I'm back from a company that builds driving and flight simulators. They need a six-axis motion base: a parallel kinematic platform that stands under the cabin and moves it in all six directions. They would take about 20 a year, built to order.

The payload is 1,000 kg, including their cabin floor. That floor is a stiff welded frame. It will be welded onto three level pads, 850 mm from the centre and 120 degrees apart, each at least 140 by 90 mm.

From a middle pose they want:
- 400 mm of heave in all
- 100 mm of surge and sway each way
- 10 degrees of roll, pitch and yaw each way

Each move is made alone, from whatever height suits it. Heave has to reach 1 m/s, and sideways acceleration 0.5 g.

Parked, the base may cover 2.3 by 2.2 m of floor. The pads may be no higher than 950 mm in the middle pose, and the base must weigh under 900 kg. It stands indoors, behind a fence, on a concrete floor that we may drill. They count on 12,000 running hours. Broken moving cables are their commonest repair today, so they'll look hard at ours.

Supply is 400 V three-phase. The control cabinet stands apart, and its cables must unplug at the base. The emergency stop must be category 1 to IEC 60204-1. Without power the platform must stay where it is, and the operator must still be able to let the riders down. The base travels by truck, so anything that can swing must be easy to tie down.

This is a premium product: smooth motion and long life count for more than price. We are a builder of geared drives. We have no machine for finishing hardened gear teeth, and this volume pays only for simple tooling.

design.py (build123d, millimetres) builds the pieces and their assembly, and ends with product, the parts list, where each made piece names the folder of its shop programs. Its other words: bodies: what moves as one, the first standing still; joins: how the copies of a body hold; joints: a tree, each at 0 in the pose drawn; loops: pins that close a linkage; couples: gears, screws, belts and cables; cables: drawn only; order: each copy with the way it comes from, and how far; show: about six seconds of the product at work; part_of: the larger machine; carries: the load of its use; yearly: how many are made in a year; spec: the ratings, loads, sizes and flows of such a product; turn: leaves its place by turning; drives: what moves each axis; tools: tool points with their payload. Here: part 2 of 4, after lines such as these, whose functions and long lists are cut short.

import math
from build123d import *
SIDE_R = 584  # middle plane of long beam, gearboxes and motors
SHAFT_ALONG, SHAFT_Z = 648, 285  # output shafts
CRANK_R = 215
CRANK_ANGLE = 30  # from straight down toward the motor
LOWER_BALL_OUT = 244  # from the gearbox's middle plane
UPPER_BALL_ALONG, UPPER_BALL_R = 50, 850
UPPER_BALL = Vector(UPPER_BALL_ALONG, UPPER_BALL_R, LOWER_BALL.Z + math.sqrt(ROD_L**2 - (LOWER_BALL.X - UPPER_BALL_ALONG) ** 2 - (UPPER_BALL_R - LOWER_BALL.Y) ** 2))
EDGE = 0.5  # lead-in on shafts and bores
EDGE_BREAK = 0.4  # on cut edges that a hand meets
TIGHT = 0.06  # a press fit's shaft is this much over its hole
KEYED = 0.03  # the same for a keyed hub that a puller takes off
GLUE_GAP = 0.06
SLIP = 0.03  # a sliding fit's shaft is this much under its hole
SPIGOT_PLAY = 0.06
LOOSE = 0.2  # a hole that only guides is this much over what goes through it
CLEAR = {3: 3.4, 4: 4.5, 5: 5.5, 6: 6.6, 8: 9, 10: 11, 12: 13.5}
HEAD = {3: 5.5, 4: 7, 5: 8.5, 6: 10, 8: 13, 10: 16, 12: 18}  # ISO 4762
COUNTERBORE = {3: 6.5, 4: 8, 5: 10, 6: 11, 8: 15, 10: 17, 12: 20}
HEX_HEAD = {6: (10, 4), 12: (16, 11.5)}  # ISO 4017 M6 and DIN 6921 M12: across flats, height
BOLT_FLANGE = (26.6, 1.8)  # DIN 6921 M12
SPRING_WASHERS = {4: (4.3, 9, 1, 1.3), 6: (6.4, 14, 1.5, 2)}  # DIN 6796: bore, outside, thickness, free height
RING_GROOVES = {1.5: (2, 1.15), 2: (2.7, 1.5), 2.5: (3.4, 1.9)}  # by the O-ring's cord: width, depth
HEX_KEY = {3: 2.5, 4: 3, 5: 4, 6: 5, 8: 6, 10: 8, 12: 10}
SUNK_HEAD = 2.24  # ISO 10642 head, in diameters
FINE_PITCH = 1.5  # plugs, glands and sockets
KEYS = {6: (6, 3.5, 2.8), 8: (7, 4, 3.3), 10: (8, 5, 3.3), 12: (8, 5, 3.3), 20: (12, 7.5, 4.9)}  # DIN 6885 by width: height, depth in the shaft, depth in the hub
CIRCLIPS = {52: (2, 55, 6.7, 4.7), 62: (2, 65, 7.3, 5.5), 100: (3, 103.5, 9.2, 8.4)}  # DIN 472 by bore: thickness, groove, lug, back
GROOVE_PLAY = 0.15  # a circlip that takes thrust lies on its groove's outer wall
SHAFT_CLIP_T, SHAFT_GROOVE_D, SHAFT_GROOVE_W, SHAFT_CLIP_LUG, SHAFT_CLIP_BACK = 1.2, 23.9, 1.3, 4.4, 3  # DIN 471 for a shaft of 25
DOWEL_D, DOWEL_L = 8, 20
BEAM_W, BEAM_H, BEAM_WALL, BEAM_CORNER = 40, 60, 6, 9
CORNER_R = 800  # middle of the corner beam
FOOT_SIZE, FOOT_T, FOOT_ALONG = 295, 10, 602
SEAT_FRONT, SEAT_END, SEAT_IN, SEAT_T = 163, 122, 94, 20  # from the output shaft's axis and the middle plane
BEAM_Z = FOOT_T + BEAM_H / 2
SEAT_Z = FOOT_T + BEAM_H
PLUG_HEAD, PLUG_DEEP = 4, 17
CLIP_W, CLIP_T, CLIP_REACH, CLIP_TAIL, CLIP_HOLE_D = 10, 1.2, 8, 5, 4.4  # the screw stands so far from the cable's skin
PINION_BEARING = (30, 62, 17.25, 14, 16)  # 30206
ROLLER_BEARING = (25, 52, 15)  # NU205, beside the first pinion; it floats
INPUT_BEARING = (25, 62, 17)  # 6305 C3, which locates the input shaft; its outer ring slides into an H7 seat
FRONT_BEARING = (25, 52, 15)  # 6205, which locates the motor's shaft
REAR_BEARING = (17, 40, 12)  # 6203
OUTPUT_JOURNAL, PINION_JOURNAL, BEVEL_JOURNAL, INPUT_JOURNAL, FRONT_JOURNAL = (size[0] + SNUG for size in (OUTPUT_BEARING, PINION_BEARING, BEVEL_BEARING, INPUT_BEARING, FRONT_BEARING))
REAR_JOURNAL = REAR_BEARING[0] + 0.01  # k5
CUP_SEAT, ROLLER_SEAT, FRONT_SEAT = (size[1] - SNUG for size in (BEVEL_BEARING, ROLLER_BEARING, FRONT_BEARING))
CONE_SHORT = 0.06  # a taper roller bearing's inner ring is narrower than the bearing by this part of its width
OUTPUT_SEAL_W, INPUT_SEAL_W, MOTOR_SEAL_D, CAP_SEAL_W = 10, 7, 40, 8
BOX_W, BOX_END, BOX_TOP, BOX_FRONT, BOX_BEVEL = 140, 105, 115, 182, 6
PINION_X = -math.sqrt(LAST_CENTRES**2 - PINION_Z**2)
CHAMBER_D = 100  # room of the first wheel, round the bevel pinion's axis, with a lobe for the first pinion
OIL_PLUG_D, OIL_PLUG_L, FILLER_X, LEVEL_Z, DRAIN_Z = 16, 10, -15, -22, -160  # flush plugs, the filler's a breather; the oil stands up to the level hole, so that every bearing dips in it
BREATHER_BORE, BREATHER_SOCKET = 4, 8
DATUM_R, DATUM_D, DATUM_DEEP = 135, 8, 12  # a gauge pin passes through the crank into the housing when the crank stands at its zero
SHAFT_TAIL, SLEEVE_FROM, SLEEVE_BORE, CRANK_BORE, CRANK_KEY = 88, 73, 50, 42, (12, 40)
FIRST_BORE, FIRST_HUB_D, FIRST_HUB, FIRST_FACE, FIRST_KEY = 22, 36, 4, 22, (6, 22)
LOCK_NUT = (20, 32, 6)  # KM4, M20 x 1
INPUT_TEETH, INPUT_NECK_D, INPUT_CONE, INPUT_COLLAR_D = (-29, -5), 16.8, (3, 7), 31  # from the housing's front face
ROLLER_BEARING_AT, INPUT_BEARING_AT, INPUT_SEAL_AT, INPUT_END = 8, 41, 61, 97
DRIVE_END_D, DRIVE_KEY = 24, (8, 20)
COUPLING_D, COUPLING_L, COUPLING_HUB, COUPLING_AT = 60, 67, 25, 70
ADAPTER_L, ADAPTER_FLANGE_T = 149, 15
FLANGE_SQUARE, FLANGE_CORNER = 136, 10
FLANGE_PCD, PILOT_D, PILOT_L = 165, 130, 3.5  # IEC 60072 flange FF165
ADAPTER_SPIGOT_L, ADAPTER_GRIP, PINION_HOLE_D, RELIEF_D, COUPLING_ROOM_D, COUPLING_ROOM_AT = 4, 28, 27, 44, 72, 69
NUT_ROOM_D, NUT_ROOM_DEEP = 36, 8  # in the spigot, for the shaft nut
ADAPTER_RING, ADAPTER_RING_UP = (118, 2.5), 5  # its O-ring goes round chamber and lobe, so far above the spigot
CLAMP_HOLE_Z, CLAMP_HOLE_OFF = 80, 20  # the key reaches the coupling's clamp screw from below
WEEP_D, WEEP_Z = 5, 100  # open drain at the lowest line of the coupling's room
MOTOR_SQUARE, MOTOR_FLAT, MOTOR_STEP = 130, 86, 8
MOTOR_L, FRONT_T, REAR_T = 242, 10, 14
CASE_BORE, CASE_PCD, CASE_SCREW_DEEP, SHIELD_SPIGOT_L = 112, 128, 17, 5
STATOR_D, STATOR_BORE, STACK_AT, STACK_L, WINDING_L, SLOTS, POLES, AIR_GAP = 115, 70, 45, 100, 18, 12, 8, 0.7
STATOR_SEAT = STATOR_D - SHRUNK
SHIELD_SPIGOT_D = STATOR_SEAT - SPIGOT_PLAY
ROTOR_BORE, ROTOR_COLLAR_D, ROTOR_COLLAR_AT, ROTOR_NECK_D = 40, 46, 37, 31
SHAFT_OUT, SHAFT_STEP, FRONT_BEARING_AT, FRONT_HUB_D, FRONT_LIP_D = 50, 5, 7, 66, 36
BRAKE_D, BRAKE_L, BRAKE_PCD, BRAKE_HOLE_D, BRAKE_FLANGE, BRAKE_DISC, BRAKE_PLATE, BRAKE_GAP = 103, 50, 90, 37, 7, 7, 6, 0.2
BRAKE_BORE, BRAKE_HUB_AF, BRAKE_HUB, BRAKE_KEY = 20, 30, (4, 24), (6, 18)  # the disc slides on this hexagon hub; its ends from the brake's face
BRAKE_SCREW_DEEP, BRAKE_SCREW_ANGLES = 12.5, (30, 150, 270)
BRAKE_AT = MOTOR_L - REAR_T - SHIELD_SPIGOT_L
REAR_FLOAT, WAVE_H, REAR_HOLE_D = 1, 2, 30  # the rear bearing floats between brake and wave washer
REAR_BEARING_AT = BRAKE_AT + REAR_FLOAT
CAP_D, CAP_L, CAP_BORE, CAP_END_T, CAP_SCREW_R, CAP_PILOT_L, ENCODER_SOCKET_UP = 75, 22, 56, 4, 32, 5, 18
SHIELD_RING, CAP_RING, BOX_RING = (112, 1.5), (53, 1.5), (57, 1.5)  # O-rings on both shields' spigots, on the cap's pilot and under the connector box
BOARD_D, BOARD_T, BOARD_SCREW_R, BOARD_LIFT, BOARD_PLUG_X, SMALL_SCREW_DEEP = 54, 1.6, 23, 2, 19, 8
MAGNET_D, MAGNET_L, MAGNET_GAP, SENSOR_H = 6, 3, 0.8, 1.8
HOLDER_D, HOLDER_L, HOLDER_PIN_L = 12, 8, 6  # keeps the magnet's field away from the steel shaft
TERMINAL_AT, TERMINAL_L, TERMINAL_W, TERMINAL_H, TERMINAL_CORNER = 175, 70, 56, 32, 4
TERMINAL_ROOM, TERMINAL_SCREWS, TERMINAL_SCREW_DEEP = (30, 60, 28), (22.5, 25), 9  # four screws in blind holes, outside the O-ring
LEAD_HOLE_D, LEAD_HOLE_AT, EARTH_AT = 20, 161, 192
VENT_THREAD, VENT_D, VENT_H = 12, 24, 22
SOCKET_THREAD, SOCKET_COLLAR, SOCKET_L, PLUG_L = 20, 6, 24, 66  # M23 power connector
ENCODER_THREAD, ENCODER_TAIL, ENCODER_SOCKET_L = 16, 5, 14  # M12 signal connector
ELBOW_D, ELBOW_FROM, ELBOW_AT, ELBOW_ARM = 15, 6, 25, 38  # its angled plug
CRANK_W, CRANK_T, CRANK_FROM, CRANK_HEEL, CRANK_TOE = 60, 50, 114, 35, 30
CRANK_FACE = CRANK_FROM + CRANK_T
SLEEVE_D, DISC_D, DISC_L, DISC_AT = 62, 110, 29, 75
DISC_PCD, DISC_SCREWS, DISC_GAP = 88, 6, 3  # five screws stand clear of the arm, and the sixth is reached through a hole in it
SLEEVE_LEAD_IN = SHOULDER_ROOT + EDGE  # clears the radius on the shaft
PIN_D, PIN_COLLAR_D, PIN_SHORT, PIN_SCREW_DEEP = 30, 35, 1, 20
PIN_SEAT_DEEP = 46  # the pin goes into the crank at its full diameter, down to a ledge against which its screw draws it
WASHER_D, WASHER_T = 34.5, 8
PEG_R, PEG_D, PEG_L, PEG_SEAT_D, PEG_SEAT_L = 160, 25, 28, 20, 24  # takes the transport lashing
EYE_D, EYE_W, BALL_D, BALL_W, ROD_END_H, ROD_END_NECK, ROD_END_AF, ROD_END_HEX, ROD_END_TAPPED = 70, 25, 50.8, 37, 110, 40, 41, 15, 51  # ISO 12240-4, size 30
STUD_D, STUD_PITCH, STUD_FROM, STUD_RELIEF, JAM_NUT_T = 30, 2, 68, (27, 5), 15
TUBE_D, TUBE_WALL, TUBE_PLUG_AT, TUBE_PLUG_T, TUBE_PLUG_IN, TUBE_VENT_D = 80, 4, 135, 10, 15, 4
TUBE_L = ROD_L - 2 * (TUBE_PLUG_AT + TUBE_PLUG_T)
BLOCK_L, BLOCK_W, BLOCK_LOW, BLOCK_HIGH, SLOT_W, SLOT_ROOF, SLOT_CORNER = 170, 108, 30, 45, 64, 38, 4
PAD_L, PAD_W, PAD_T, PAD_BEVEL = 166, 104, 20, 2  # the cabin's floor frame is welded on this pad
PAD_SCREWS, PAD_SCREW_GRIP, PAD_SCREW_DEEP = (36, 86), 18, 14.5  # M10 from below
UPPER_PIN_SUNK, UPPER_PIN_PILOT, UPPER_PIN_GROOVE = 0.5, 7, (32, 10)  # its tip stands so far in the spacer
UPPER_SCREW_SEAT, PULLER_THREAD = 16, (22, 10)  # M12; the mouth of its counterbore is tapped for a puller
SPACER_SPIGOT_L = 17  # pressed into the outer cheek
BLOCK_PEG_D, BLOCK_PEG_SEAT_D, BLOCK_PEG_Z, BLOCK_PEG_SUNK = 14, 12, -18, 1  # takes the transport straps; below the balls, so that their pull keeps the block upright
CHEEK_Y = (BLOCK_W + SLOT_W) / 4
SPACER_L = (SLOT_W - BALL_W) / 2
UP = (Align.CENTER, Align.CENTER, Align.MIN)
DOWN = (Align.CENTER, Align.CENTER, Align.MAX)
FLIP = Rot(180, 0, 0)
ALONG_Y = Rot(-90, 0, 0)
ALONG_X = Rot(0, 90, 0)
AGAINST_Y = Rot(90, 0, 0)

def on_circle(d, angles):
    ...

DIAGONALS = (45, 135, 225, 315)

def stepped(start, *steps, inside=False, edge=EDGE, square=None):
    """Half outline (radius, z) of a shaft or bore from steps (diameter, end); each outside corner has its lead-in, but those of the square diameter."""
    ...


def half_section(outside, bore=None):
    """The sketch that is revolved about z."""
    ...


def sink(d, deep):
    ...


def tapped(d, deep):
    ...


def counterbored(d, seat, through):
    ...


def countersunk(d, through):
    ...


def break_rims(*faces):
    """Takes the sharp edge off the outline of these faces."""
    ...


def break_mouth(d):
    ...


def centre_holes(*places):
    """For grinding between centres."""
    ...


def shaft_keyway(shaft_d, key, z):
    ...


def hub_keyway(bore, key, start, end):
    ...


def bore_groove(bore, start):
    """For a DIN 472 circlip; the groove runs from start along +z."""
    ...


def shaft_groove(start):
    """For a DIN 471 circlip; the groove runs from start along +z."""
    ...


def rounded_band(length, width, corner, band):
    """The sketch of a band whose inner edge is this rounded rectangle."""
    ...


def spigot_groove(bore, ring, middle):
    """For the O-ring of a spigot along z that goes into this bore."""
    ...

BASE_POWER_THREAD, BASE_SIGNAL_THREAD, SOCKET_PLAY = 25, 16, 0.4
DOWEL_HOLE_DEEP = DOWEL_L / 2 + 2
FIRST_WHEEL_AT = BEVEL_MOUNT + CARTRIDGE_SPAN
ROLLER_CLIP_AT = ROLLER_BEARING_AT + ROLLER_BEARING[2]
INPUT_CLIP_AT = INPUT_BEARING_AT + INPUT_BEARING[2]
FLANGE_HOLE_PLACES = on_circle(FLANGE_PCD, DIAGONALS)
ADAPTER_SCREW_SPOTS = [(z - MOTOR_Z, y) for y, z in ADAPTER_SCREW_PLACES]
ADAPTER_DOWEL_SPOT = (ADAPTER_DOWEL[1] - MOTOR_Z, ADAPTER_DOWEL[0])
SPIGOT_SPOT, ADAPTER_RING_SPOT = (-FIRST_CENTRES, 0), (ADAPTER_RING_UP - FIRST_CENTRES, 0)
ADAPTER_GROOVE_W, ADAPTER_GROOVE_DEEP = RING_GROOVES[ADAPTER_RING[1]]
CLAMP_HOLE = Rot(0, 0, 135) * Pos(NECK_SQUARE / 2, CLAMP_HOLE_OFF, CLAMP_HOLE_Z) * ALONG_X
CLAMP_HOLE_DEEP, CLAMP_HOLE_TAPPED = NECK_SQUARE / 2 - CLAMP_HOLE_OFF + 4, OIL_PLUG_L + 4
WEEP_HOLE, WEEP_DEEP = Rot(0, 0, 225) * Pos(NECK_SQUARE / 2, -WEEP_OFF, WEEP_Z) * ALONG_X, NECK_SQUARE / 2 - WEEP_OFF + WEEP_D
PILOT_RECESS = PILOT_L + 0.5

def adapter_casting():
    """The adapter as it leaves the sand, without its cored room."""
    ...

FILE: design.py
def make_motor_adapter():
    with BuildPart() as adapter:
        add(adapter_casting())
        split(bisect_by=Plane.XY)
        split(bisect_by=Plane.XY.offset(ADAPTER_L), keep=Keep.BOTTOM)
        with Locations(SPIGOT_SPOT):
            Cylinder((CHAMBER_D - SPIGOT_PLAY) / 2, ADAPTER_SPIGOT_L, align=DOWN)
        chamfer(adapter.edges().group_by(Axis.Z)[0], EDGE)
        with Locations(Pos(*SPIGOT_SPOT, -ADAPTER_SPIGOT_L) * FLIP):
            sink(NUT_ROOM_D, NUT_ROOM_DEEP)
        with BuildSketch():
            with Locations(ADAPTER_RING_SPOT):
                Circle((sum(ADAPTER_RING) + ADAPTER_GROOVE_W) / 2)
                Circle((sum(ADAPTER_RING) - ADAPTER_GROOVE_W) / 2, mode=Mode.SUBTRACT)
        extrude(amount=ADAPTER_GROOVE_DEEP, mode=Mode.SUBTRACT)
        with Locations((0, 0, ADAPTER_L)):
            sink(PILOT_D, PILOT_RECESS)
            Cone(PILOT_D / 2, PILOT_D / 2 + EDGE, EDGE, align=DOWN, mode=Mode.SUBTRACT)
            sink(COUPLING_ROOM_D, ADAPTER_L - COUPLING_ROOM_AT)
            sink(INPUT_BEARING[1], ADAPTER_L - INPUT_BEARING_AT)
            sink(ROLLER_BEARING[1] + LOOSE, ADAPTER_L - ROLLER_CLIP_AT)  # leads the ring to its seat
            sink(ROLLER_SEAT, ADAPTER_L - ROLLER_BEARING_AT)
            sink(RELIEF_D, ADAPTER_L - ROLLER_BEARING_AT + 2)
            sink(PINION_HOLE_D, ADAPTER_L + ADAPTER_SPIGOT_L)
            with Locations(*FLANGE_HOLE_PLACES):
                sink(10, ADAPTER_FLANGE_T)
            with Locations(*ADAPTER_SCREW_SPOTS):
                counterbored(8, ADAPTER_L - ADAPTER_GRIP, ADAPTER_L)
        with Locations((0, 0, COUPLING_ROOM_AT)):
            Cone(INPUT_BEARING[1] / 2, INPUT_BEARING[1] / 2 + 1, 1, align=DOWN, mode=Mode.SUBTRACT)
        bore_groove(ROLLER_BEARING[1], ROLLER_CLIP_AT)
        bore_groove(INPUT_BEARING[1], INPUT_CLIP_AT - GROOVE_PLAY)
        with Locations(Pos(*ADAPTER_DOWEL_SPOT) * FLIP):
            sink(DOWEL_D, DOWEL_HOLE_DEEP)
        with Locations(CLAMP_HOLE):
            sink(OIL_PLUG_D, CLAMP_HOLE_TAPPED)
            sink(OIL_PLUG_D - FINE_PITCH, CLAMP_HOLE_DEEP)
        with Locations(WEEP_HOLE):
            sink(WEEP_D, WEEP_DEEP)
    return adapter.part


# ======== Servo motor

CASE_SCREW_PLACES = on_circle(CASE_PCD, DIAGONALS)
CASE_END = MOTOR_L - REAR_T
FRONT_CLIP_AT = FRONT_BEARING_AT + FRONT_BEARING[2]
FRONT_HUB_END = FRONT_CLIP_AT + 7
SHIELD_SCREW_SEAT = 5.5
FRONT_RING_AT, REAR_RING_AT, CAP_RING_AT = FRONT_T + SHIELD_SPIGOT_L / 2, CASE_END - SHIELD_SPIGOT_L / 2, MOTOR_L + CAP_PILOT_L / 2
TERMINAL_SCREW_PLACES = [(i * TERMINAL_SCREWS[0], k * TERMINAL_SCREWS[1]) for i, k in ((1, 1), (-1, 1), (-1, -1), (1, -1))]


def case_outline():
    """The square with a stepped notch at each corner, anticlockwise."""
    half, flat = MOTOR_SQUARE / 2, MOTOR_FLAT / 2
    corner, points = [(half, flat), (half - MOTOR_STEP, flat), (flat, half - MOTOR_STEP), (flat, half)], []
    for _ in range(4):
        points, corner = points + corner, [(-y, x) for x, y in corner]
    return points


CASE_CORNER = 3.2


def case_sketch():
    with BuildSketch() as sketch:
        Polygon(*case_outline(), align=None)
        fillet([v for v in sketch.vertices() if max(abs(v.X), abs(v.Y)) < MOTOR_SQUARE / 2 - 1], CASE_CORNER)
        fillet([v for v in sketch.vertices() if max(abs(v.X), abs(v.Y)) > MOTOR_SQUARE / 2 - 0.01], 1)
    return sketch.sketch


CASE_ROOM = stepped(FRONT_T, (STATOR_SEAT, STACK_AT + STACK_L), (CASE_BORE, BRAKE_AT - 1), (STATOR_SEAT, CASE_END), inside=True)


def make_motor_case():
    with BuildPart() as case:
        extrude(Plane.XY.offset(FRONT_T) * case_sketch(), amount=CASE_END - FRONT_T)
        revolve(half_section(CASE_ROOM), Axis.Z, mode=Mode.SUBTRACT)
        with Locations(*[Pos(x, y, z) * facing for x, y in CASE_SCREW_PLACES for z, facing in ((FRONT_T, FLIP), (CASE_END, Rot()))]):
            tapped(5, CASE_SCREW_DEEP)
        with Locations(Pos(0, MOTOR_SQUARE / 2, LEAD_HOLE_AT) * ALONG_Y):
            sink(LEAD_HOLE_D, MOTOR_SQUARE / 4)
        with Locations(*[Pos(x, MOTOR_SQUARE / 2, TERMINAL_AT + z) * ALONG_Y for x, z in TERMINAL_SCREW_PLACES]):
            tapped(4, TERMINAL_SCREW_DEEP)
        with Locations(Pos(0, MOTOR_SQUARE / 2, EARTH_AT) * ALONG_Y):
            sink(4, MOTOR_SQUARE / 4)
    return case.part


FRONT_SHIELD_BORE = stepped(-PILOT_L, (MOTOR_SEAL_D, INPUT_SEAL_W - PILOT_L), (FRONT_LIP_D, FRONT_BEARING_AT), (FRONT_SEAT, FRONT_HUB_END), inside=True)


def make_front_shield():
    with BuildPart() as shield:
        with BuildSketch():
            RectangleRounded(FLANGE_SQUARE, FLANGE_SQUARE, FLANGE_CORNER)
        extrude(amount=FRONT_T)
        break_rims(*shield.faces().filter_by(Axis.Z))
        revolve(half_section(stepped(-PILOT_L, (PILOT_D - SPIGOT_PLAY, FRONT_T / 2), (SHIELD_SPIGOT_D, FRONT_T + SHIELD_SPIGOT_L), (FRONT_HUB_D, FRONT_HUB_END))), Axis.Z)
        revolve(half_section(FRONT_SHIELD_BORE), Axis.Z, mode=Mode.SUBTRACT)
        bore_groove(FRONT_BEARING[1], FRONT_CLIP_AT - GROOVE_PLAY)
        spigot_groove(STATOR_SEAT, SHIELD_RING, FRONT_RING_AT)
        with Locations(*[(x, y, FRONT_T) for x, y in FLANGE_HOLE_PLACES]):
            sink(CLEAR[10], FRONT_T)
        with Locations(*[Pos(x, y, -PILOT_L) * FLIP for x, y in CASE_SCREW_PLACES]):
            counterbored(5, PILOT_L + SHIELD_SCREW_SEAT, PILOT_L + FRONT_T)
    return shield.part


REAR_SHOULDER = REAR_BEARING_AT + REAR_BEARING[2] + WAVE_H
REAR_SHIELD_BORE = stepped(BRAKE_AT, (REAR_BEARING[1], REAR_SHOULDER), (REAR_HOLE_D, MOTOR_L + CAP_PILOT_L), inside=True)
BRAKE_SCREW_PLACES = on_circle(BRAKE_PCD, BRAKE_SCREW_ANGLES)
CAP_SCREW_PLACES = on_circle(2 * CAP_SCREW_R, (90, 270))
BOARD_SCREW_PLACES = on_circle(2 * BOARD_SCREW_R, (90, 270))


def make_rear_shield():
    with BuildPart() as shield:
        extrude(Plane.XY.offset(CASE_END) * case_sketch(), amount=REAR_T)
        break_rims(shield.faces().sort_by(Axis.Z)[-1])
        revolve(half_section(stepped(BRAKE_AT, (SHIELD_SPIGOT_D, CASE_END + REAR_T / 2), (CAP_BORE - SPIGOT_PLAY, MOTOR_L + CAP_PILOT_L))), Axis.Z)
        revolve(half_section(REAR_SHIELD_BORE), Axis.Z, mode=Mode.SUBTRACT)
        spigot_groove(STATOR_SEAT, SHIELD_RING, REAR_RING_AT)
        spigot_groove(CAP_BORE, CAP_RING, CAP_RING_AT)
        with Locations(*[(x, y, MOTOR_L) for x, y in CASE_SCREW_PLACES]):
            counterbored(5, SHIELD_SCREW_SEAT, REAR_T)
        with Locations(*[Pos(x, y, BRAKE_AT) * FLIP for x, y in BRAKE_SCREW_PLACES]):
            tapped(5, BRAKE_SCREW_DEEP)
        with Locations(*[(x, y, MOTOR_L) for x, y in CAP_SCREW_PLACES], *[(x, y, MOTOR_L + CAP_PILOT_L) for x, y in BOARD_SCREW_PLACES]):
            tapped(3, SMALL_SCREW_DEEP)
    return shield.part


BOARD_AT = MOTOR_L + CAP_PILOT_L + BOARD_LIFT
MOTOR_SHAFT_END = BOARD_AT - SENSOR_H - MAGNET_GAP - HOLDER_L
ROTOR_AT = STACK_AT - 2
MOTOR_SHAFT = stepped(-SHAFT_OUT, (DRIVE_END_D, -SHAFT_STEP), (FRONT_JOURNAL, FRONT_CLIP_AT), (ROTOR_NECK_D, ROTOR_COLLAR_AT), (ROTOR_COLLAR_D, ROTOR_AT), (ROTOR_BORE + TIGHT, STACK_AT + STACK_L + 2),
                      (FRONT_BEARING[0], BRAKE_AT - BRAKE_HUB[1]), (BRAKE_BORE + KEYED, REAR_BEARING_AT), (REAR_JOURNAL, MOTOR_SHAFT_END))
MOTOR_KEY_AT = COUPLING_AT + COUPLING_L - COUPLING_HUB / 2 - ADAPTER_L
BRAKE_KEY_AT = BRAKE_AT - sum(BRAKE_HUB) / 2
MAGNET_POCKET_D, HOLDER_POCKET_L = MAGNET_D + 0.1, HOLDER_PIN_L + 0.5


def make_motor_shaft():
    with BuildPart() as shaft:
        revolve(half_section(MOTOR_SHAFT), Axis.Z)
        centre_holes(Pos(0, 0, -SHAFT_OUT) * FLIP)
        shaft_groove(FRONT_BEARING_AT - SHAFT_GROOVE_W)
        shaft_keyway(DRIVE_END_D, DRIVE_KEY, MOTOR_KEY_AT)
        shaft_keyway(BRAKE_BORE, BRAKE_KEY, BRAKE_KEY_AT)
        with Locations((0, 0, MOTOR_SHAFT_END)):
            sink(MAGNET_POCKET_D, HOLDER_POCKET_L)
    return shaft.part


MAGNET_HOLDER = stepped(-HOLDER_PIN_L, (MAGNET_POCKET_D - GLUE_GAP, 0), (HOLDER_D, HOLDER_L))


def make_magnet_holder():
    with BuildPart() as holder:
        revolve(half_section(MAGNET_HOLDER), Axis.Z)
        with Locations((0, 0, HOLDER_L)):
            sink(MAGNET_POCKET_D, MAGNET_L)
    return holder.part


CAP_OUTSIDE = stepped(0, (CAP_D, CAP_L), edge=1)
CAP_ROOM = stepped(0, (CAP_BORE, CAP_L - CAP_END_T), inside=True)[:-2] + [(CAP_BORE / 2, CAP_L - CAP_END_T)]
CAP_SCREW_SEAT = 3.5


def make_encoder_cap():
    with BuildPart() as cap:
        revolve(half_section(CAP_OUTSIDE), Axis.Z)
        revolve(half_section(CAP_ROOM), Axis.Z, mode=Mode.SUBTRACT)
        with Locations(*[(x, y, CAP_L) for x, y in CAP_SCREW_PLACES]):
            counterbored(3, CAP_SCREW_SEAT, CAP_L)
        with Locations((ENCODER_SOCKET_UP, 0, CAP_L)):
            sink(ENCODER_THREAD, CAP_END_T)
    return cap.part


BOARD_HOLE_D = 3.2


def make_encoder_board():
    """The angle sensor in the middle of its underside faces the shaft's magnet."""
    with BuildPart() as board:
        with BuildSketch():
            Circle(BOARD_D / 2)
            with Locations(*BOARD_SCREW_PLACES):
                Circle(BOARD_HOLE_D / 2, mode=Mode.SUBTRACT)
        extrude(amount=BOARD_T)
    return board.part


TERMINAL_SCREW_SEAT, TERMINAL_ROOM_CORNER, TERMINAL_LAND = 4.5, 5.5, 1.5
SOCKET_PORT = Pos(0, TERMINAL_L / 2, TERMINAL_H / 2) * ALONG_Y
VENT_PORT = Pos(TERMINAL_W / 2, 0, TERMINAL_H / 2) * ALONG_X
BOX_GROOVE = (TERMINAL_ROOM[0] + 2 * TERMINAL_LAND, TERMINAL_ROOM[1] + 2 * TERMINAL_LAND, TERMINAL_ROOM_CORNER + TERMINAL_LAND)  # its inner edge
BOX_GROOVE_W, BOX_GROOVE_DEEP = RING_GROOVES[BOX_RING[1]]


def make_connector_box():
    """Its open side, z = 0, lies on the motor's case; +y points to the gearbox."""
    with BuildPart() as box:
        with BuildSketch():
            RectangleRounded(TERMINAL_W, TERMINAL_L, TERMINAL_CORNER)
        extrude(amount=TERMINAL_H)
        break_rims(*box.faces().filter_by(Axis.Z))
        with BuildSketch():
            RectangleRounded(*TERMINAL_ROOM[:2], TERMINAL_ROOM_CORNER)
        extrude(amount=TERMINAL_ROOM[2], mode=Mode.SUBTRACT)
        extrude(rounded_band(*BOX_GROOVE, BOX_GROOVE_W), amount=BOX_GROOVE_DEEP, mode=Mode.SUBTRACT)
        with Locations(*[(x, y, TERMINAL_H) for x, y in TERMINAL_SCREW_PLACES]):
            counterbored(4, TERMINAL_SCREW_SEAT, TERMINAL_H)
            break_mouth(COUNTERBORE[4])
        with Locations(SOCKET_PORT):
            sink(SOCKET_THREAD, TERMINAL_W / 4)
        with Locations(VENT_PORT):
            sink(VENT_THREAD, TERMINAL_W / 4)
    return box.part


# ======== Crank, rod and upper block

CRANK_CORNER = 2
BREAK_STOP = 16  # behind the shrink disc, the edge break stops so far each side of the sleeve's axis
PEG_HOLE_DEEP = PEG_SEAT_L + 2
DISC_SCREW_PLACES = on_circle(DISC_PCD, range(0, 360, 360 // DISC_SCREWS))


def make_crank():
    with BuildPart() as crank:
        with BuildSketch(Plane.XY.offset(CRANK_FROM)):
            with Locations(((CRANK_R + CRANK_TOE - CRANK_HEEL) / 2, 0)):
                RectangleRounded(CRANK_HEEL + CRANK_R + CRANK_TOE, CRANK_W, CRANK_CORNER)
        extrude(amount=CRANK_T)
        break_rims(*crank.faces().filter_by(Axis.Z))
        with Locations((0, 0, CRANK_FROM)):
            Box(2 * BREAK_STOP, CRANK_W, EDGE_BREAK, align=UP)
        with Locations((0, 0, SLEEVE_FROM)):
            Cylinder(SLEEVE_D / 2, CRANK_FROM - SLEEVE_FROM, align=UP)
        chamfer(crank.edges().group_by(Axis.Z)[0], EDGE)
        revolve(half_section(stepped(SLEEVE_FROM, (SLEEVE_BORE, CRANK_FROM + 1), (CRANK_BORE, CRANK_FACE), inside=True)), Axis.Z, mode=Mode.SUBTRACT)
        with Locations(Pos(0, 0, SLEEVE_FROM) * FLIP):
            Cone(SLEEVE_BORE / 2, SLEEVE_BORE / 2 + SLEEVE_LEAD_IN, SLEEVE_LEAD_IN, align=DOWN, mode=Mode.SUBTRACT)
        hub_keyway(CRANK_BORE, CRANK_KEY, CRANK_FROM + 1, CRANK_FACE)
        with Locations((*DISC_SCREW_PLACES[0], CRANK_FACE)):
            sink(COUNTERBORE[8], CRANK_T)
            break_mouth(COUNTERBORE[8])
        with Locations((DATUM_R, 0, CRANK_FACE)):
            sink(DATUM_D, CRANK_T)
        with Locations((CRANK_R, 0, CRANK_FACE)):
            sink(PIN_D, CRANK_T)
            sink(PIN_COLLAR_D, PIN_SEAT_DEEP)
            Cone(PIN_COLLAR_D / 2, PIN_COLLAR_D / 2 + EDGE, EDGE, align=DOWN, mode=Mode.SUBTRACT)
        with Locations((PEG_R, 0, CRANK_FACE)):
            sink(PEG_SEAT_D, PEG_HOLE_DEEP)
            Cone(PEG_SEAT_D / 2, PEG_SEAT_D / 2 + EDGE, EDGE, align=DOWN, mode=Mode.SUBTRACT)
    return crank.part


PIN_ENDS = (CRANK_FACE - PIN_SEAT_DEEP, LOWER_BALL_OUT + BALL_W / 2 - PIN_SHORT)
CRANK_PIN = stepped(PIN_ENDS[0], (PIN_COLLAR_D + TIGHT, LOWER_BALL_OUT - BALL_W / 2), (PIN_D - SLIP, PIN_ENDS[1]))


def make_crank_pin():
    with BuildPart() as pin:
        revolve(half_section(CRANK_PIN), Axis.Z)
        with Locations(Pos(0, 0, PIN_ENDS[0]) * FLIP, Pos(0, 0, PIN_ENDS[1])):
            tapped(10, PIN_SCREW_DEEP)
    return pin.part


PIN_WASHER = stepped(0, (WASHER_D, WASHER_T))


def make_pin_washer():
    with BuildPart() as washer:
        revolve(half_section(PIN_WASHER), Axis.Z)
        with Locations((0, 0, WASHER_T)):
            countersunk(10, WASHER_T)
    return washer.part


LASHING_PEG = stepped(-PEG_SEAT_L, (PEG_SEAT_D + TIGHT, 0), (PEG_D, PEG_L))


def make_lashing_peg():
    with BuildPart() as peg:
        revolve(half_section(LASHING_PEG), Axis.Z)
    return peg.part


def make_rod_tube():
    with BuildPart() as tube:
        with BuildSketch():
            Circle(TUBE_D / 2)
            Circle(TUBE_D / 2 - TUBE_WALL, mode=Mode.SUBTRACT)
        extrude(amount=TUBE_L / 2, both=True)
        break_rims(*tube.faces().filter_by(Axis.Z))
        with Locations(Pos(TUBE_D / 2, 0, 0) * ALONG_X):
            sink(TUBE_VENT_D, 2 * TUBE_WALL)
    return tube.part


STUD_END = TUBE_PLUG_AT - STUD_RELIEF[1]
ROD_PLUG = stepped(STUD_FROM, (STUD_D, STUD_END), (STUD_RELIEF[0], TUBE_PLUG_AT), (TUBE_D, TUBE_PLUG_AT + TUBE_PLUG_T), (TUBE_D - 2 * TUBE_WALL - 0.4, TUBE_PLUG_AT + TUBE_PLUG_T + TUBE_PLUG_IN), edge=1.5)


def make_rod_plug():
    """z is the distance from the ball."""
    with BuildPart() as plug:
        revolve(half_section(ROD_PLUG), Axis.Z)
    return plug.part


PAD_SCREW_PLACES = [(i * PAD_SCREWS[0] / 2, k * PAD_SCREWS[1] / 2) for i, k in ((1, 1), (-1, 1), (-1, -1), (1, -1))]
SPACER_HOLE_DEEP = SPACER_SPIGOT_L + 1
BLOCK_CORNER = 2


def make_upper_block():
    """Spacers and pins go in from the inner side, -y; the outer cheek is bored blind for the spacers, and through for the peg."""
    with BuildPart() as block:
        with BuildSketch(Plane.XY.offset(-BLOCK_LOW)):
            RectangleRounded(BLOCK_L, BLOCK_W, BLOCK_CORNER)
        extrude(amount=BLOCK_LOW + BLOCK_HIGH)
        with BuildSketch(Plane.YZ):
            with Locations((0, SLOT_ROOF)):
                RectangleRounded(SLOT_W, 2 * BLOCK_HIGH, SLOT_CORNER, align=(Align.CENTER, Align.MAX))
        extrude(amount=BLOCK_L / 2, both=True, mode=Mode.SUBTRACT)
        levels, ends = block.edges().group_by(Axis.Z), block.edges().group_by(Axis.X)
        mouths = (ends[0] + ends[-1]).filter_by_position(Axis.Y, -SLOT_W / 2, SLOT_W / 2).filter_by_position(Axis.Z, -BLOCK_LOW, SLOT_ROOF)
        chamfer(levels[0] + levels[-1] + mouths, EDGE_BREAK)
        for x in (UPPER_BALL_ALONG, -UPPER_BALL_ALONG):
            with Locations(Pos(x, -BLOCK_W / 2, 0) * AGAINST_Y):
                sink(PIN_COLLAR_D, BLOCK_W / 2)
                Cone(PIN_COLLAR_D / 2, PIN_COLLAR_D / 2 + EDGE, EDGE, align=DOWN, mode=Mode.SUBTRACT)
            with Locations(Pos(x, SLOT_W / 2, 0) * AGAINST_Y):
                sink(PIN_D, SPACER_HOLE_DEEP)
                Cone(PIN_D / 2, PIN_D / 2 + EDGE, EDGE, align=DOWN, mode=Mode.SUBTRACT)
            with Locations(Pos(x, -CHEEK_Y, -BLOCK_LOW) * FLIP):
                sink(8, BLOCK_LOW)
        for d, end, facing in ((BLOCK_PEG_D, -1, AGAINST_Y), (BLOCK_PEG_SEAT_D, 1, ALONG_Y)):
            with Locations(Pos(0, end * BLOCK_W / 2, BLOCK_PEG_Z) * facing):
                sink(d, BLOCK_W / 2)
                break_mouth(d)
        with Locations(*[Pos(x, y, -BLOCK_LOW) * FLIP for x, y in PAD_SCREW_PLACES]):
            counterbored(10, BLOCK_LOW + BLOCK_HIGH - PAD_SCREW_GRIP, BLOCK_LOW + BLOCK_HIGH)
            break_mouth(COUNTERBORE[10])
    return block.part


BLOCK_PEG = stepped(BLOCK_PEG_SUNK - BLOCK_W / 2, (BLOCK_PEG_D - SLIP, SLOT_W / 2), (BLOCK_PEG_SEAT_D + TIGHT, BLOCK_W / 2 - BLOCK_PEG_SUNK))


def make_block_peg():
    """It slides through the inner cheek and is pressed into the outer one, up to its shoulder."""
    with BuildPart() as peg:
        revolve(half_section(BLOCK_PEG), Axis.Z)
    return peg.part


PAD_CORNER = 4


def make_top_plate():
    with BuildPart() as plate:
        with BuildSketch():
            RectangleRounded(PAD_L, PAD_W, PAD_CORNER)
        extrude(amount=PAD_T)
        chamfer(plate.edges().group_by(Axis.Z)[-1], PAD_BEVEL)
        with Locations(*[Pos(x, y, 0) * FLIP for x, y in PAD_SCREW_PLACES]):
            tapped(10, PAD_SCREW_DEEP)
    return plate.part


GROOVE_AT = BLOCK_W / 2 - CHEEK_Y - UPPER_PIN_SUNK
UPPER_PIN_SHOULDER = (BLOCK_W - BALL_W) / 2 - UPPER_PIN_SUNK
UPPER_PIN_L = UPPER_PIN_SHOULDER + BALL_W + UPPER_PIN_PILOT
UPPER_PIN = stepped(0, (PIN_COLLAR_D - SLIP, GROOVE_AT - UPPER_PIN_GROOVE[1] / 2), (UPPER_PIN_GROOVE[0], GROOVE_AT + UPPER_PIN_GROOVE[1] / 2), (PIN_COLLAR_D - SLIP, UPPER_PIN_SHOULDER), (PIN_D - SLIP, UPPER_PIN_L))


def make_upper_pin():
    """It slides in the inner cheek, so its screw draws shoulder, ball and spacer tight without bending the cheeks; a set screw then locks it by the groove."""
    with BuildPart() as pin:
        revolve(half_section(UPPER_PIN), Axis.Z)
        with Locations(FLIP):
            sink(*PULLER_THREAD)
            sink(PULLER_THREAD[0] - FINE_PITCH, UPPER_SCREW_SEAT)
            sink(CLEAR[12], UPPER_PIN_L)
    return pin.part


SPACER_END, SPACER_RECESS = SPACER_L + SPACER_SPIGOT_L, UPPER_PIN_PILOT + 1
SPACER_OUTSIDE = stepped(0, (PIN_COLLAR_D - SLIP, SPACER_L), (PIN_D + TIGHT, SPACER_END))
SPACER_BORE = stepped(0, (PIN_D, SPACER_RECESS), inside=True)[:-2] + [(PIN_D / 2, SPACER_RECESS)]

def make_ball_spacer():
    """The ball lies on z = 0. It carries the pin's tip, and is the nut of the pin's screw."""
    with BuildPart() as spacer:
        revolve(half_section(SPACER_OUTSIDE), Axis.Z)
        revolve(half_section(SPACER_BORE), Axis.Z, mode=Mode.SUBTRACT)
        with Locations((0, 0, SPACER_END)):
            sink(12, SPACER_END)
    return spacer.part


# ======== Bought parts


def hex_socket(across_flats, top, deep):
    with BuildSketch(Plane.XY.offset(top)) as socket:
        RegularPolygon(across_flats / 2, 6, major_radius=False)
    extrude(socket.sketch, amount=-deep, mode=Mode.SUBTRACT)


def make_cap_screw(d, length):
    with BuildPart() as screw:
        Cylinder(HEAD[d] / 2, d, align=UP)
        Cylinder(d / 2, length, align=DOWN)
        hex_socket(HEX_KEY[d], d, 0.55 * d)
    return screw.part


def make_hex_bolt(d, length):
    across_flats, high = HEX_HEAD[d]
    with BuildPart() as bolt:
        with BuildSketch():
            RegularPolygon(across_flats / 2, 6, major_radius=False)
        extrude(amount=high)
        Cylinder(d / 2, length, align=DOWN)
    return bolt.part


def make_flange_bolt(d, length):
    flange_d, rim = BOLT_FLANGE
    with BuildPart() as bolt:
        add(make_hex_bolt(d, length))
        Cylinder(flange_d / 2, rim, align=UP)
        with Locations((0, 0, rim)):
            Cone(flange_d / 2, HEX_HEAD[d][0] / 2, 1.3 * rim, align=UP)
    return bolt.part


def make_sunk_screw(d, length):
    with BuildPart() as screw:
        Cone(d / 2, SUNK_HEAD * d / 2, (SUNK_HEAD - 1) * d / 2, align=DOWN)
        Cylinder(d / 2, length, align=DOWN)
        hex_socket(0.6 * d, 0, 0.44 * d)
    return screw.part


def make_set_screw(d, length):
    """Also the headless DIN 906 oil plug."""
    with BuildPart() as screw:
        Cylinder(d / 2, length, align=DOWN)
        chamfer(screw.edges().sort_by(Axis.Z)[0], 0.6)
        hex_socket(d / 2, 0, 5)
    return screw.part


def make_breather_plug():
    """Its passage holds a filter of sintered bronze. Its DIN 158 thread tapers 1 : 16 and so tightens in the filler; drawn straight"""
    with BuildPart() as plug:
        Cylinder(OIL_PLUG_D / 2, OIL_PLUG_L, align=DOWN)
        chamfer(plug.edges().sort_by(Axis.Z)[0], 0.6)
        hex_socket(BREATHER_SOCKET, 0, OIL_PLUG_L / 2)
        sink(BREATHER_BORE, OIL_PLUG_L)
    return plug.part


def make_ring(bore, outside, width):
    """Shims, spacers and washers."""
    with BuildPart() as ring:
        with BuildSketch():
            Circle(outside / 2)
            Circle(bore / 2, mode=Mode.SUBTRACT)
        extrude(amount=width)
    return ring.part


RING_PART, BALL_PART, BALLS = 0.32, 0.29, 8  # of a ball bearing's outside less its bore


def make_ball_bearing_inner(bore, outside, width):
    """Inner ring with its balls."""
    with BuildPart() as ring:
        add(make_ring(bore, bore + RING_PART * (outside - bore), width))
        with Locations((0, 0, width / 2)):
            with PolarLocations((bore + outside) / 4, BALLS):
                Sphere(BALL_PART * (outside - bore) / 2)
    return ring.part


def make_ball_bearing_outer(bore, outside, width):
    with BuildPart() as ring:
        add(make_ring(outside - RING_PART * (outside - bore), outside, width))
        with Locations((0, 0, width / 2)):
            Torus((bore + outside) / 4, BALL_PART * (outside - bore) / 2 + 0.04, mode=Mode.SUBTRACT)
    return ring.part


ROLLER_TRACK_D, ROLLER_D, ROLLER_L, ROLLERS, ROLLER_RIB_D = 31.5, 7.5, 9, 13, 43.8


def make_roller_bearing_inner():
    bore, _, width = ROLLER_BEARING
    with BuildPart() as ring:
        revolve(half_section(stepped(0, (ROLLER_TRACK_D, width), edge=1), stepped(0, (bore, width), inside=True)), Axis.Z)
    return ring.part


def make_roller_bearing_outer():
    """Outer ring with its rollers, which stay between its ribs."""
    _, outside, width = ROLLER_BEARING
    with BuildPart() as ring:
        revolve(half_section(stepped(0, (outside, width)), stepped(0, (ROLLER_RIB_D, width), inside=True)), Axis.Z)
        with Locations((0, 0, width / 2)):
            with PolarLocations((ROLLER_TRACK_D + ROLLER_D) / 2 + 0.04, ROLLERS):
                Cylinder(ROLLER_D / 2, ROLLER_L)
    return ring.part


RACE_ANGLE, ROLLER_LEAN = 15, 13


def race_radius(bearing, z):
    """The outer raceway of a taper roller bearing, whose outer ring has its back on z = 0."""
    bore, outside, width = bearing[:3]
    return (bore + outside) / 4 + 0.125 * (outside - bore) + (z - width / 2) * math.tan(math.radians(RACE_ANGLE))


def make_taper_outer(bearing):
    outside, cup = bearing[1], bearing[3]
    with BuildPart() as ring:
        revolve(half_section(stepped(0, (outside, cup)), [(race_radius(bearing, z) + 0.04, z) for z in (0, cup)]), Axis.Z)
    return ring.part


def make_taper_inner(bearing):
    """Inner ring with its rollers; its back is at z = width."""
    bore, outside, width, _, rollers = bearing
    roller, lean = 0.22 * (outside - bore), math.radians(ROLLER_LEAN)
    low, high, taper = 0.16 * width, 0.84 * width, math.tan(math.radians(RACE_ANGLE - ROLLER_LEAN))
    track = lambda z: race_radius(bearing, width / 2) - roller / math.cos(lean) + 0.3 + (z - width / 2) * math.tan(2 * lean - math.radians(RACE_ANGLE))
    outline = [(track(low) + 0.12 * roller, CONE_SHORT * width), (track(low) + 0.12 * roller, low), (track(low), low), (track(high), high + 0.04 * width), (track(high) + 0.35 * roller, high + 0.04 * width), (track(high) + 0.35 * roller, width)]
    length = 0.6 * width
    with BuildPart() as ring:
        revolve(half_section(outline, stepped(CONE_SHORT * width, (bore, width), inside=True)), Axis.Z)
        with PolarLocations(race_radius(bearing, width / 2) - roller / 2 / math.cos(lean), rollers):
            with Locations(Pos(0, 0, width / 2) * Rot(0, ROLLER_LEAN, 0)):
                Cone(roller / 2 - taper * length / 2, roller / 2 + taper * length / 2, length)
    return ring.part


def make_circlip(bore):
    thick, groove, lug, back = CIRCLIPS[bore]
    with BuildPart() as clip:
        with BuildSketch():
            Circle(groove / 2)
            with Locations((0, -0.2 * back)):
                Circle(groove / 2 - 0.8 * back, mode=Mode.SUBTRACT)
            with Locations((0, lug / 2 - groove / 2)):
                Rectangle(3.2 * lug, lug)
            Circle(groove / 2, mode=Mode.INTERSECT)
            Rectangle(1.2 * lug, groove, align=(Align.CENTER, Align.MAX), mode=Mode.SUBTRACT)
            with Locations(*[(way * 1.1 * lug, 0.62 * lug - groove / 2) for way in (1, -1)]):
                Circle(0.17 * lug, mode=Mode.SUBTRACT)
        extrude(amount=thick)
    return clip.part


def make_shaft_circlip():
    groove, lug, back = SHAFT_GROOVE_D, SHAFT_CLIP_LUG, SHAFT_CLIP_BACK
    with BuildPart() as clip:
        with BuildSketch():
            with Locations((0, 0.2 * back)):
                Circle(groove / 2 + 0.8 * back)
            Rectangle(2.4 * lug, groove, align=(Align.CENTER, Align.MAX))
            Circle(groove / 2 + lug, mode=Mode.INTERSECT)
            Circle(groove / 2, mode=Mode.SUBTRACT)
            Rectangle(0.4 * lug, groove, align=(Align.CENTER, Align.MAX), mode=Mode.SUBTRACT)
            with Locations(*[(way * 0.7 * lug, -0.45 * lug - groove / 2) for way in (1, -1)]):
                Circle(0.23 * lug, mode=Mode.SUBTRACT)
        extrude(amount=SHAFT_CLIP_T)
    return clip.part


def make_shaft_seal(shaft, outside, width):
    """The air side is z = 0."""
    r, room = shaft / 2, (outside - shaft) / 2
    case = [(0.93, 0), (1, 0.1), (1, 0.9), (0.93, 1), (0.76, 1), (0.72, 0.28)]
    lip = [(0.3, 0.28), (0.3, 0.56), (0.42, 0.66), (0.36, 0.88), (0.23, 0.95), (0, 0.72), (0.2, 0.28), (0.12, 0)]
    with BuildPart() as seal:
        revolve(Face(Wire.make_polygon([(r + a * room, 0, b * width) for a, b in case] + [(r + a * width, 0, b * width) for a, b in lip])), Axis.Z)
    return seal.part


def make_sealing_cap():
    with BuildPart() as cap:
        revolve(half_section(stepped(0, (PINION_BEARING[1], CAP_SEAL_W))), Axis.Z)
        with Locations((0, 0, CAP_SEAL_W)):
            sink(PINION_BEARING[1] - 5, CAP_SEAL_W - 2)
    return cap.part


def make_o_ring(bore, cord):
    with BuildPart() as ring:
        Torus((bore + cord) / 2, cord / 2)
    return ring.part


def make_laid_o_ring(groove, cord):
    """As it lies in the middle of a groove whose inner edge is this rounded rectangle."""
    length, width, corner = groove
    half = RING_GROOVES[cord][0] / 2
    with BuildPart() as ring:
        with BuildSketch(mode=Mode.PRIVATE) as middle:
            RectangleRounded(length + 2 * half, width + 2 * half, corner + half)
        path = middle.sketch.wire()
        with BuildSketch(Plane(path @ 0, z_dir=path % 0)):
            Circle(cord / 2)
        sweep(path=path)
    return ring.part


CLIP_LEGS = 2 * CLIP_T


def clip_loop(d):
    """Where a cable lies in its clip: from the screw, and above the face."""
    return d / 2 + CLIP_REACH, d / 2 + CLIP_T


def make_cable_clip(d):
    """The screw is on z, the cable along y; drawn with its two legs screwed shut."""
    x, z = clip_loop(d)
    with BuildPart() as clip:
        with BuildSketch(Plane.XZ):
            with Locations((-CLIP_TAIL, 0)):
                Rectangle(CLIP_TAIL + x, CLIP_LEGS, align=(Align.MIN, Align.MIN))
            with Locations((x, z)):
                Circle(d / 2 + CLIP_T)
                Circle(d / 2, mode=Mode.SUBTRACT)
        extrude(amount=CLIP_W / 2, both=True)
        fillet(clip.edges().filter_by(Axis.Z).group_by(Axis.X)[0], 0.4 * CLIP_W)
        with Locations((0, 0, CLIP_LEGS)):
            sink(CLIP_HOLE_D, CLIP_LEGS)
    return clip.part


def make_key(width, length):
    with BuildPart() as key:
        with BuildSketch():
            SlotOverall(length, width)
        extrude(amount=KEYS[width][0])
    return key.part


def make_dowel():
    with BuildPart() as pin:
        revolve(half_section(stepped(0, (DOWEL_D, DOWEL_L), edge=0.8)), Axis.Z)
    return pin.part


def make_lock_nut():
    thread, outside, thick = LOCK_NUT
    with BuildPart() as nut:
        revolve(half_section(stepped(0, (outside, thick), edge=1), [(thread / 2, 0), (thread / 2, thick)]), Axis.Z)
        with PolarLocations(outside / 2, 4):
            Box(4, 4, thick, align=UP, mode=Mode.SUBTRACT)
    return nut.part


def make_hex_nut(thread, across_flats, thick):
    with BuildPart() as nut:
        with BuildSketch():
            RegularPolygon(across_flats / 2, 6, major_radius=False)
            Circle(thread / 2, mode=Mode.SUBTRACT)
        extrude(amount=thick)
    return nut.part


def make_coupling():
    """Bellows between two slit, keyed clamp hubs."""
    folds, free = 4, COUPLING_L - 2 * COUPLING_HUB
    wave = [(COUPLING_D / 2 - (6 if k % 2 == 0 else 1), COUPLING_HUB + free * k / (2 * folds)) for k in range(2 * folds + 1)]
    outside = [(COUPLING_D / 2, 0), (COUPLING_D / 2, COUPLING_HUB), *wave, (COUPLING_D / 2, COUPLING_HUB + free), (COUPLING_D / 2, COUPLING_L)]
    bore = [(DRIVE_END_D / 2, 0), (DRIVE_END_D / 2, COUPLING_HUB), *[(r - 1.5, z) for r, z in wave], (DRIVE_END_D / 2, COUPLING_HUB + free), (DRIVE_END_D / 2, COUPLING_L)]
    with BuildPart() as coupling:
        revolve(half_section(outside, bore), Axis.Z)
        for start in (0, COUPLING_L - COUPLING_HUB):
            hub_keyway(DRIVE_END_D, DRIVE_KEY, start, start + COUPLING_HUB)
        for z, align in ((0, Align.MIN), (COUPLING_L, Align.MAX)):
            with Locations((0, 0, z)):
                Box(COUPLING_D / 2, 1.5, COUPLING_HUB - 5, align=(Align.MAX, Align.CENTER, align), mode=Mode.SUBTRACT)
        for z in (CLAMP_HOLE_Z - COUPLING_AT, COUPLING_L + COUPLING_AT - CLAMP_HOLE_Z):
            with Locations(Pos(-CLAMP_HOLE_OFF, 8, z) * ALONG_Y):
                Cylinder(COUNTERBORE[6] / 2, COUPLING_D / 2, align=UP, mode=Mode.SUBTRACT)
                add(make_cap_screw(6, 20))
    return coupling.part


DISC_RING = (DISC_L - DISC_GAP) / 2


def make_shrink_disc():
    """Two thrust rings on a slit double cone, which the screws draw together once the crank is on its shaft; drawn tightened."""
    with BuildPart() as disc:
        revolve(half_section(stepped(0, (DISC_D, DISC_RING), (SLEEVE_D + 10, DISC_RING + DISC_GAP), (DISC_D, DISC_L - 3), (DISC_D - 6, DISC_L), edge=1.5), stepped(0, (SLEEVE_D, DISC_L), inside=True)), Axis.Z)
        with Locations(*[(x, y, DISC_L) for x, y in DISC_SCREW_PLACES]):
            sink(CLEAR[8], DISC_RING)
            sink(8, DISC_L)
    return disc.part


def make_stator_stack():
    with BuildPart() as stack:
        with BuildSketch():
            Circle(STATOR_D / 2)
            Circle(STATOR_BORE / 2, mode=Mode.SUBTRACT)
            with PolarLocations(STATOR_BORE / 2, SLOTS):
                Rectangle(6, 2, mode=Mode.SUBTRACT)
            with PolarLocations(SLOT_MIDDLE, SLOTS):
                Rectangle(*SLOT_SIZE, mode=Mode.SUBTRACT)
        extrude(amount=STACK_L)
    return stack.part


SLOT_MIDDLE, SLOT_SIZE, WINDING_D = 44, (13, 11), (74, 108)


def make_stator_winding():
    with BuildPart() as winding:
        with BuildSketch():
            with PolarLocations(SLOT_MIDDLE, SLOTS):
                Rectangle(*SLOT_SIZE)
        extrude(amount=STACK_L)
        for start in (-WINDING_L, STACK_L):
            revolve(half_section(stepped(start, (WINDING_D[1], start + WINDING_L), edge=2), stepped(start, (WINDING_D[0], start + WINDING_L), inside=True, edge=0.3)), Axis.Z)
    return winding.part


def make_magnet_rotor():
    with BuildPart() as rotor:
        with BuildSketch():
            Circle(STATOR_BORE / 2 - AIR_GAP)
            Circle(ROTOR_BORE / 2, mode=Mode.SUBTRACT)
            with PolarLocations(STATOR_BORE / 2 - AIR_GAP, POLES):
                Rectangle(7, 2.5, mode=Mode.SUBTRACT)
        extrude(amount=STACK_L + 4)
    return rotor.part


def make_brake_body():
    """Flange, spacer sleeves, armature and coil body, from the mounting face z = 0; drawn released."""
    sleeves = [(x, -y) for x, y in BRAKE_SCREW_PLACES]
    with BuildPart() as body:
        Cylinder(BRAKE_D / 2, BRAKE_FLANGE, align=UP)
        revolve(half_section(stepped(BRAKE_FLANGE + BRAKE_DISC + BRAKE_GAP, (BRAKE_D - 1, BRAKE_FLANGE + BRAKE_DISC + BRAKE_PLATE), (BRAKE_D, BRAKE_L))), Axis.Z)
        with Locations(*sleeves):
            Cylinder(4.5, BRAKE_L / 2, align=UP)
            Cylinder(CLEAR[5] / 2, BRAKE_L, align=UP, mode=Mode.SUBTRACT)
        Cylinder(BRAKE_HOLE_D / 2, BRAKE_L, align=UP, mode=Mode.SUBTRACT)
    return body.part


def make_brake_disc():
    """It finds its own place between flange and armature."""
    with BuildPart() as disc:
        with BuildSketch(Plane.XY.offset(BRAKE_FLANGE + BRAKE_GAP / 2)):
            Circle((BRAKE_PCD - 11) / 2)
            RegularPolygon((BRAKE_HUB_AF + SPIGOT_PLAY) / 2, 6, major_radius=False, mode=Mode.SUBTRACT)
        extrude(amount=BRAKE_DISC)
    return disc.part


def make_brake_hub():
    with BuildPart() as hub:
        with BuildSketch(Plane.XY.offset(BRAKE_HUB[0])):
            RegularPolygon(BRAKE_HUB_AF / 2, 6, major_radius=False)
        extrude(amount=BRAKE_HUB[1] - BRAKE_HUB[0])
        chamfer(hub.edges().group_by(Axis.Z)[0], 1)
        revolve(half_section(stepped(BRAKE_HUB[0], (BRAKE_BORE, BRAKE_HUB[1]), inside=True)), Axis.Z, mode=Mode.SUBTRACT)
        hub_keyway(BRAKE_BORE, BRAKE_KEY, *BRAKE_HUB)
    return hub.part


def make_wave_washer():
    thick, outside, bore = 0.5, REAR_BEARING[1] - 0.4, 33.2
    wave = (WAVE_H - thick) / 2
    rim = lambda d: Edge.make_spline([(x, y, wave + wave * math.cos(math.radians(30 * k))) for k, (x, y) in enumerate(on_circle(d, range(0, 360, 10)))], periodic=True)
    with BuildPart() as washer:
        extrude(Face.make_surface_from_curves(rim(bore), rim(outside)), amount=thick, dir=(0, 0, 1))
    return washer.part


def make_magnet():
    with BuildPart() as magnet:
        Cylinder(MAGNET_D / 2, MAGNET_L, align=UP)
    return magnet.part


def make_fitting(steps, start):
    """A turned bought fitting along z, from steps (diameter, end)."""
    with BuildPart() as fitting:
        revolve(half_section(stepped(start, *steps)), Axis.Z)
    return fitting.part


def make_vent_plug():
    with BuildPart() as vent:
        add(make_fitting([(VENT_THREAD, 0), (17, 8), (VENT_D, VENT_H)], -8))
        with Locations((0, 0, VENT_H)):
            sink(VENT_D - 8, 3)
    return vent.part


def keyed_mouth(d, top, deep):
    """The mouth of a round connector, with its contact insert and coding key."""
    with Locations((0, 0, top)):
        sink(d, deep)
    with Locations((0, 0, top - deep)):
        Cylinder(d / 2 - 2, deep - 4, align=UP)
        with Locations((d / 2 - 1, 0)):
            Box(3, 1.5, deep - 4, align=UP)


def make_motor_socket():
    with BuildPart() as socket:
        add(make_fitting([(SOCKET_THREAD, 0), (26, SOCKET_COLLAR), (23, SOCKET_L)], -6))
        keyed_mouth(18, SOCKET_L, 14)
    return socket.part


def make_motor_plug():
    with BuildPart() as plug:
        add(make_fitting([(28, 24), (25, PLUG_L - 12), (20, PLUG_L)], 0))
        Cylinder(23 / 2, SOCKET_L - SOCKET_COLLAR, align=UP, mode=Mode.SUBTRACT)
    return plug.part


def make_encoder_socket():
    with BuildPart() as socket:
        add(make_fitting([(ENCODER_THREAD, 1), (12, ENCODER_SOCKET_L)], -ENCODER_TAIL))
        add(make_hex_nut(10, 18, 4))
        keyed_mouth(9, ENCODER_SOCKET_L, 9)
    return socket.part


def make_encoder_plug():
    """z = 0 is its socket's seat; the cable leaves along +x."""
    with BuildPart() as plug:
        add(make_fitting([(ELBOW_D, ELBOW_FROM + 11), (ELBOW_D - 2, ELBOW_AT + 6.5)], ELBOW_FROM))
        add(Pos(0, 0, ELBOW_AT) * ALONG_X * make_fitting([(ELBOW_D - 4, ELBOW_ARM - 12), (9, ELBOW_ARM)], 0))
        Cylinder(12 / 2, ENCODER_SOCKET_L, align=UP, mode=Mode.SUBTRACT)
    return plug.part


POWER_TAIL, SIGNAL_TAIL = 48, 36


def make_base_power_socket():
    """The bracket's underside is z = 0."""
    with BuildPart() as socket:
        add(make_fitting([(20, 12 - POWER_TAIL), (26, -3), (31, 0), (BASE_POWER_THREAD, 10), (23, 24)], -POWER_TAIL))
        keyed_mouth(18, 24, 14)
    return socket.part


def make_base_signal_socket():
    with BuildPart() as socket:
        add(make_fitting([(12, 10 - SIGNAL_TAIL), (16, -3), (20, 0), (BASE_SIGNAL_THREAD, 12)], -SIGNAL_TAIL))
        keyed_mouth(12, 12, 9)
    return socket.part


TAG_T, TAG_L = 0.8, 13


def make_ring_terminal():
    with BuildPart() as tag:
        with BuildSketch():
            Circle(SPRING_WASHERS[4][1] / 2)
            Rectangle(TAG_L - 4, 3.4, align=(Align.MIN, Align.CENTER))
            Circle(2.15, mode=Mode.SUBTRACT)
        extrude(amount=TAG_T)
        with Locations(Pos(TAG_L, 0, 2.1) * ALONG_X):
            Cylinder(2, 6, align=DOWN)
    return tag.part


def make_beam_plug():
    with BuildPart() as plug:
        with BuildSketch():
            RectangleRounded(BEAM_H, BEAM_W, BEAM_CORNER)
        extrude(amount=PLUG_HEAD)
        with BuildSketch():
            RectangleRounded(BEAM_H - 2 * BEAM_WALL, BEAM_W - 2 * BEAM_WALL, BEAM_CORNER - BEAM_WALL)
            RectangleRounded(BEAM_H - 2 * BEAM_WALL - 5, BEAM_W - 2 * BEAM_WALL - 5, 1, mode=Mode.SUBTRACT)
        extrude(amount=-PLUG_DEEP)
    return plug.part


def make_rod_end_body():
    """The ball's centre is the origin, its bore runs along y, the shank points along +z."""
    with BuildPart() as body:
        with Locations(ALONG_Y):
            Cylinder(EYE_D / 2, EYE_W)
        fillet(body.edges().filter_by(GeomType.CIRCLE), 0.15 * EYE_W)
        with Locations((0, 0, ROD_END_H)):
            Cylinder(ROD_END_NECK / 2, ROD_END_TAPPED + 4, align=DOWN)
        with BuildSketch(Plane.XY.offset(ROD_END_H - ROD_END_TAPPED - 4)):
            Circle(ROD_END_NECK / 2)
        with BuildSketch(Plane.XY.offset(BALL_D / 2 - 3)):
            Ellipse(ROD_END_NECK / 2 + 3, EYE_W / 2 - 1.5)
        loft()
        with BuildSketch(Plane.XY.offset(ROD_END_H)):
            RegularPolygon(ROD_END_AF / 2, 6, major_radius=False)
        extrude(amount=-ROD_END_HEX)
        with Locations((0, 0, ROD_END_H)):
            sink(STUD_D, ROD_END_TAPPED)
        with Locations(ALONG_Y):
            Sphere(BALL_D / 2 + 0.03, mode=Mode.SUBTRACT)
    return body.part


def make_rod_end_ball():
    with BuildPart() as ball:
        Sphere(BALL_D / 2)
        Box(BALL_D, BALL_D, BALL_W, mode=Mode.INTERSECT)
        Cylinder(PIN_D / 2, BALL_W, mode=Mode.SUBTRACT)
    return ball.part


# ======== Where everything stands

SIDES = [Rot(0, 0, azimuth) for azimuth in (0, 120, 240)]
LEGS = [(side, hand) for side in SIDES for hand in (1, -1)]
BEAMS = [side * Pos(0, SIDE_R, BEAM_Z) for side in SIDES]
CORNERS = [side * Rot(0, 0, 60) for side in SIDES]
BRACKETS = [CORNERS[k] * Pos(0, CORNER_R - BEAM_W / 2, BEAM_Z) for k in (0, 2)]
FEET = [side * Pos(hand * FOOT_ALONG, SIDE_R, FOOT_T / 2) * Rot(0, 90 - 90 * hand, 0) for side, hand in LEGS]
SEATS = [side * Pos(hand * SHAFT_ALONG, SIDE_R, SEAT_Z + SEAT_T / 2) * Rot(0, 90 - 90 * hand, 0) for side, hand in LEGS]
BOXES = [side * Pos(hand * SHAFT_ALONG, SIDE_R, SHAFT_Z) * Rot(0, 0, 90 - 90 * hand) for side, hand in LEGS]
BLOCKS = [side * Pos(0, UPPER_BALL.Y, UPPER_BALL.Z) for side in SIDES]


def each(frames, *places):
    return [frame * place for frame in frames for place in places]


def spots(points, z=0, facing=Rot()):
    return [Pos(x, y, z) * facing for x, y in points]


def up(z, facing=Rot()):
    return Pos(0, 0, z) * facing


def meshing(tooth, toward, teeth, mate_teeth):
    """Where the mate has a tooth, when this gear has one at the first angle and the mate lies toward the second."""
    return toward + 180 + 180 / mate_teeth - (tooth - toward) * teeth / mate_teeth


WHEEL_TURN = 90 + CRANK_ANGLE
FIRST_OVERHANG = FIRST_WHEEL_AT + FIRST_HUB - PINION_X - BOX_FRONT - INPUT_TEETH[0]
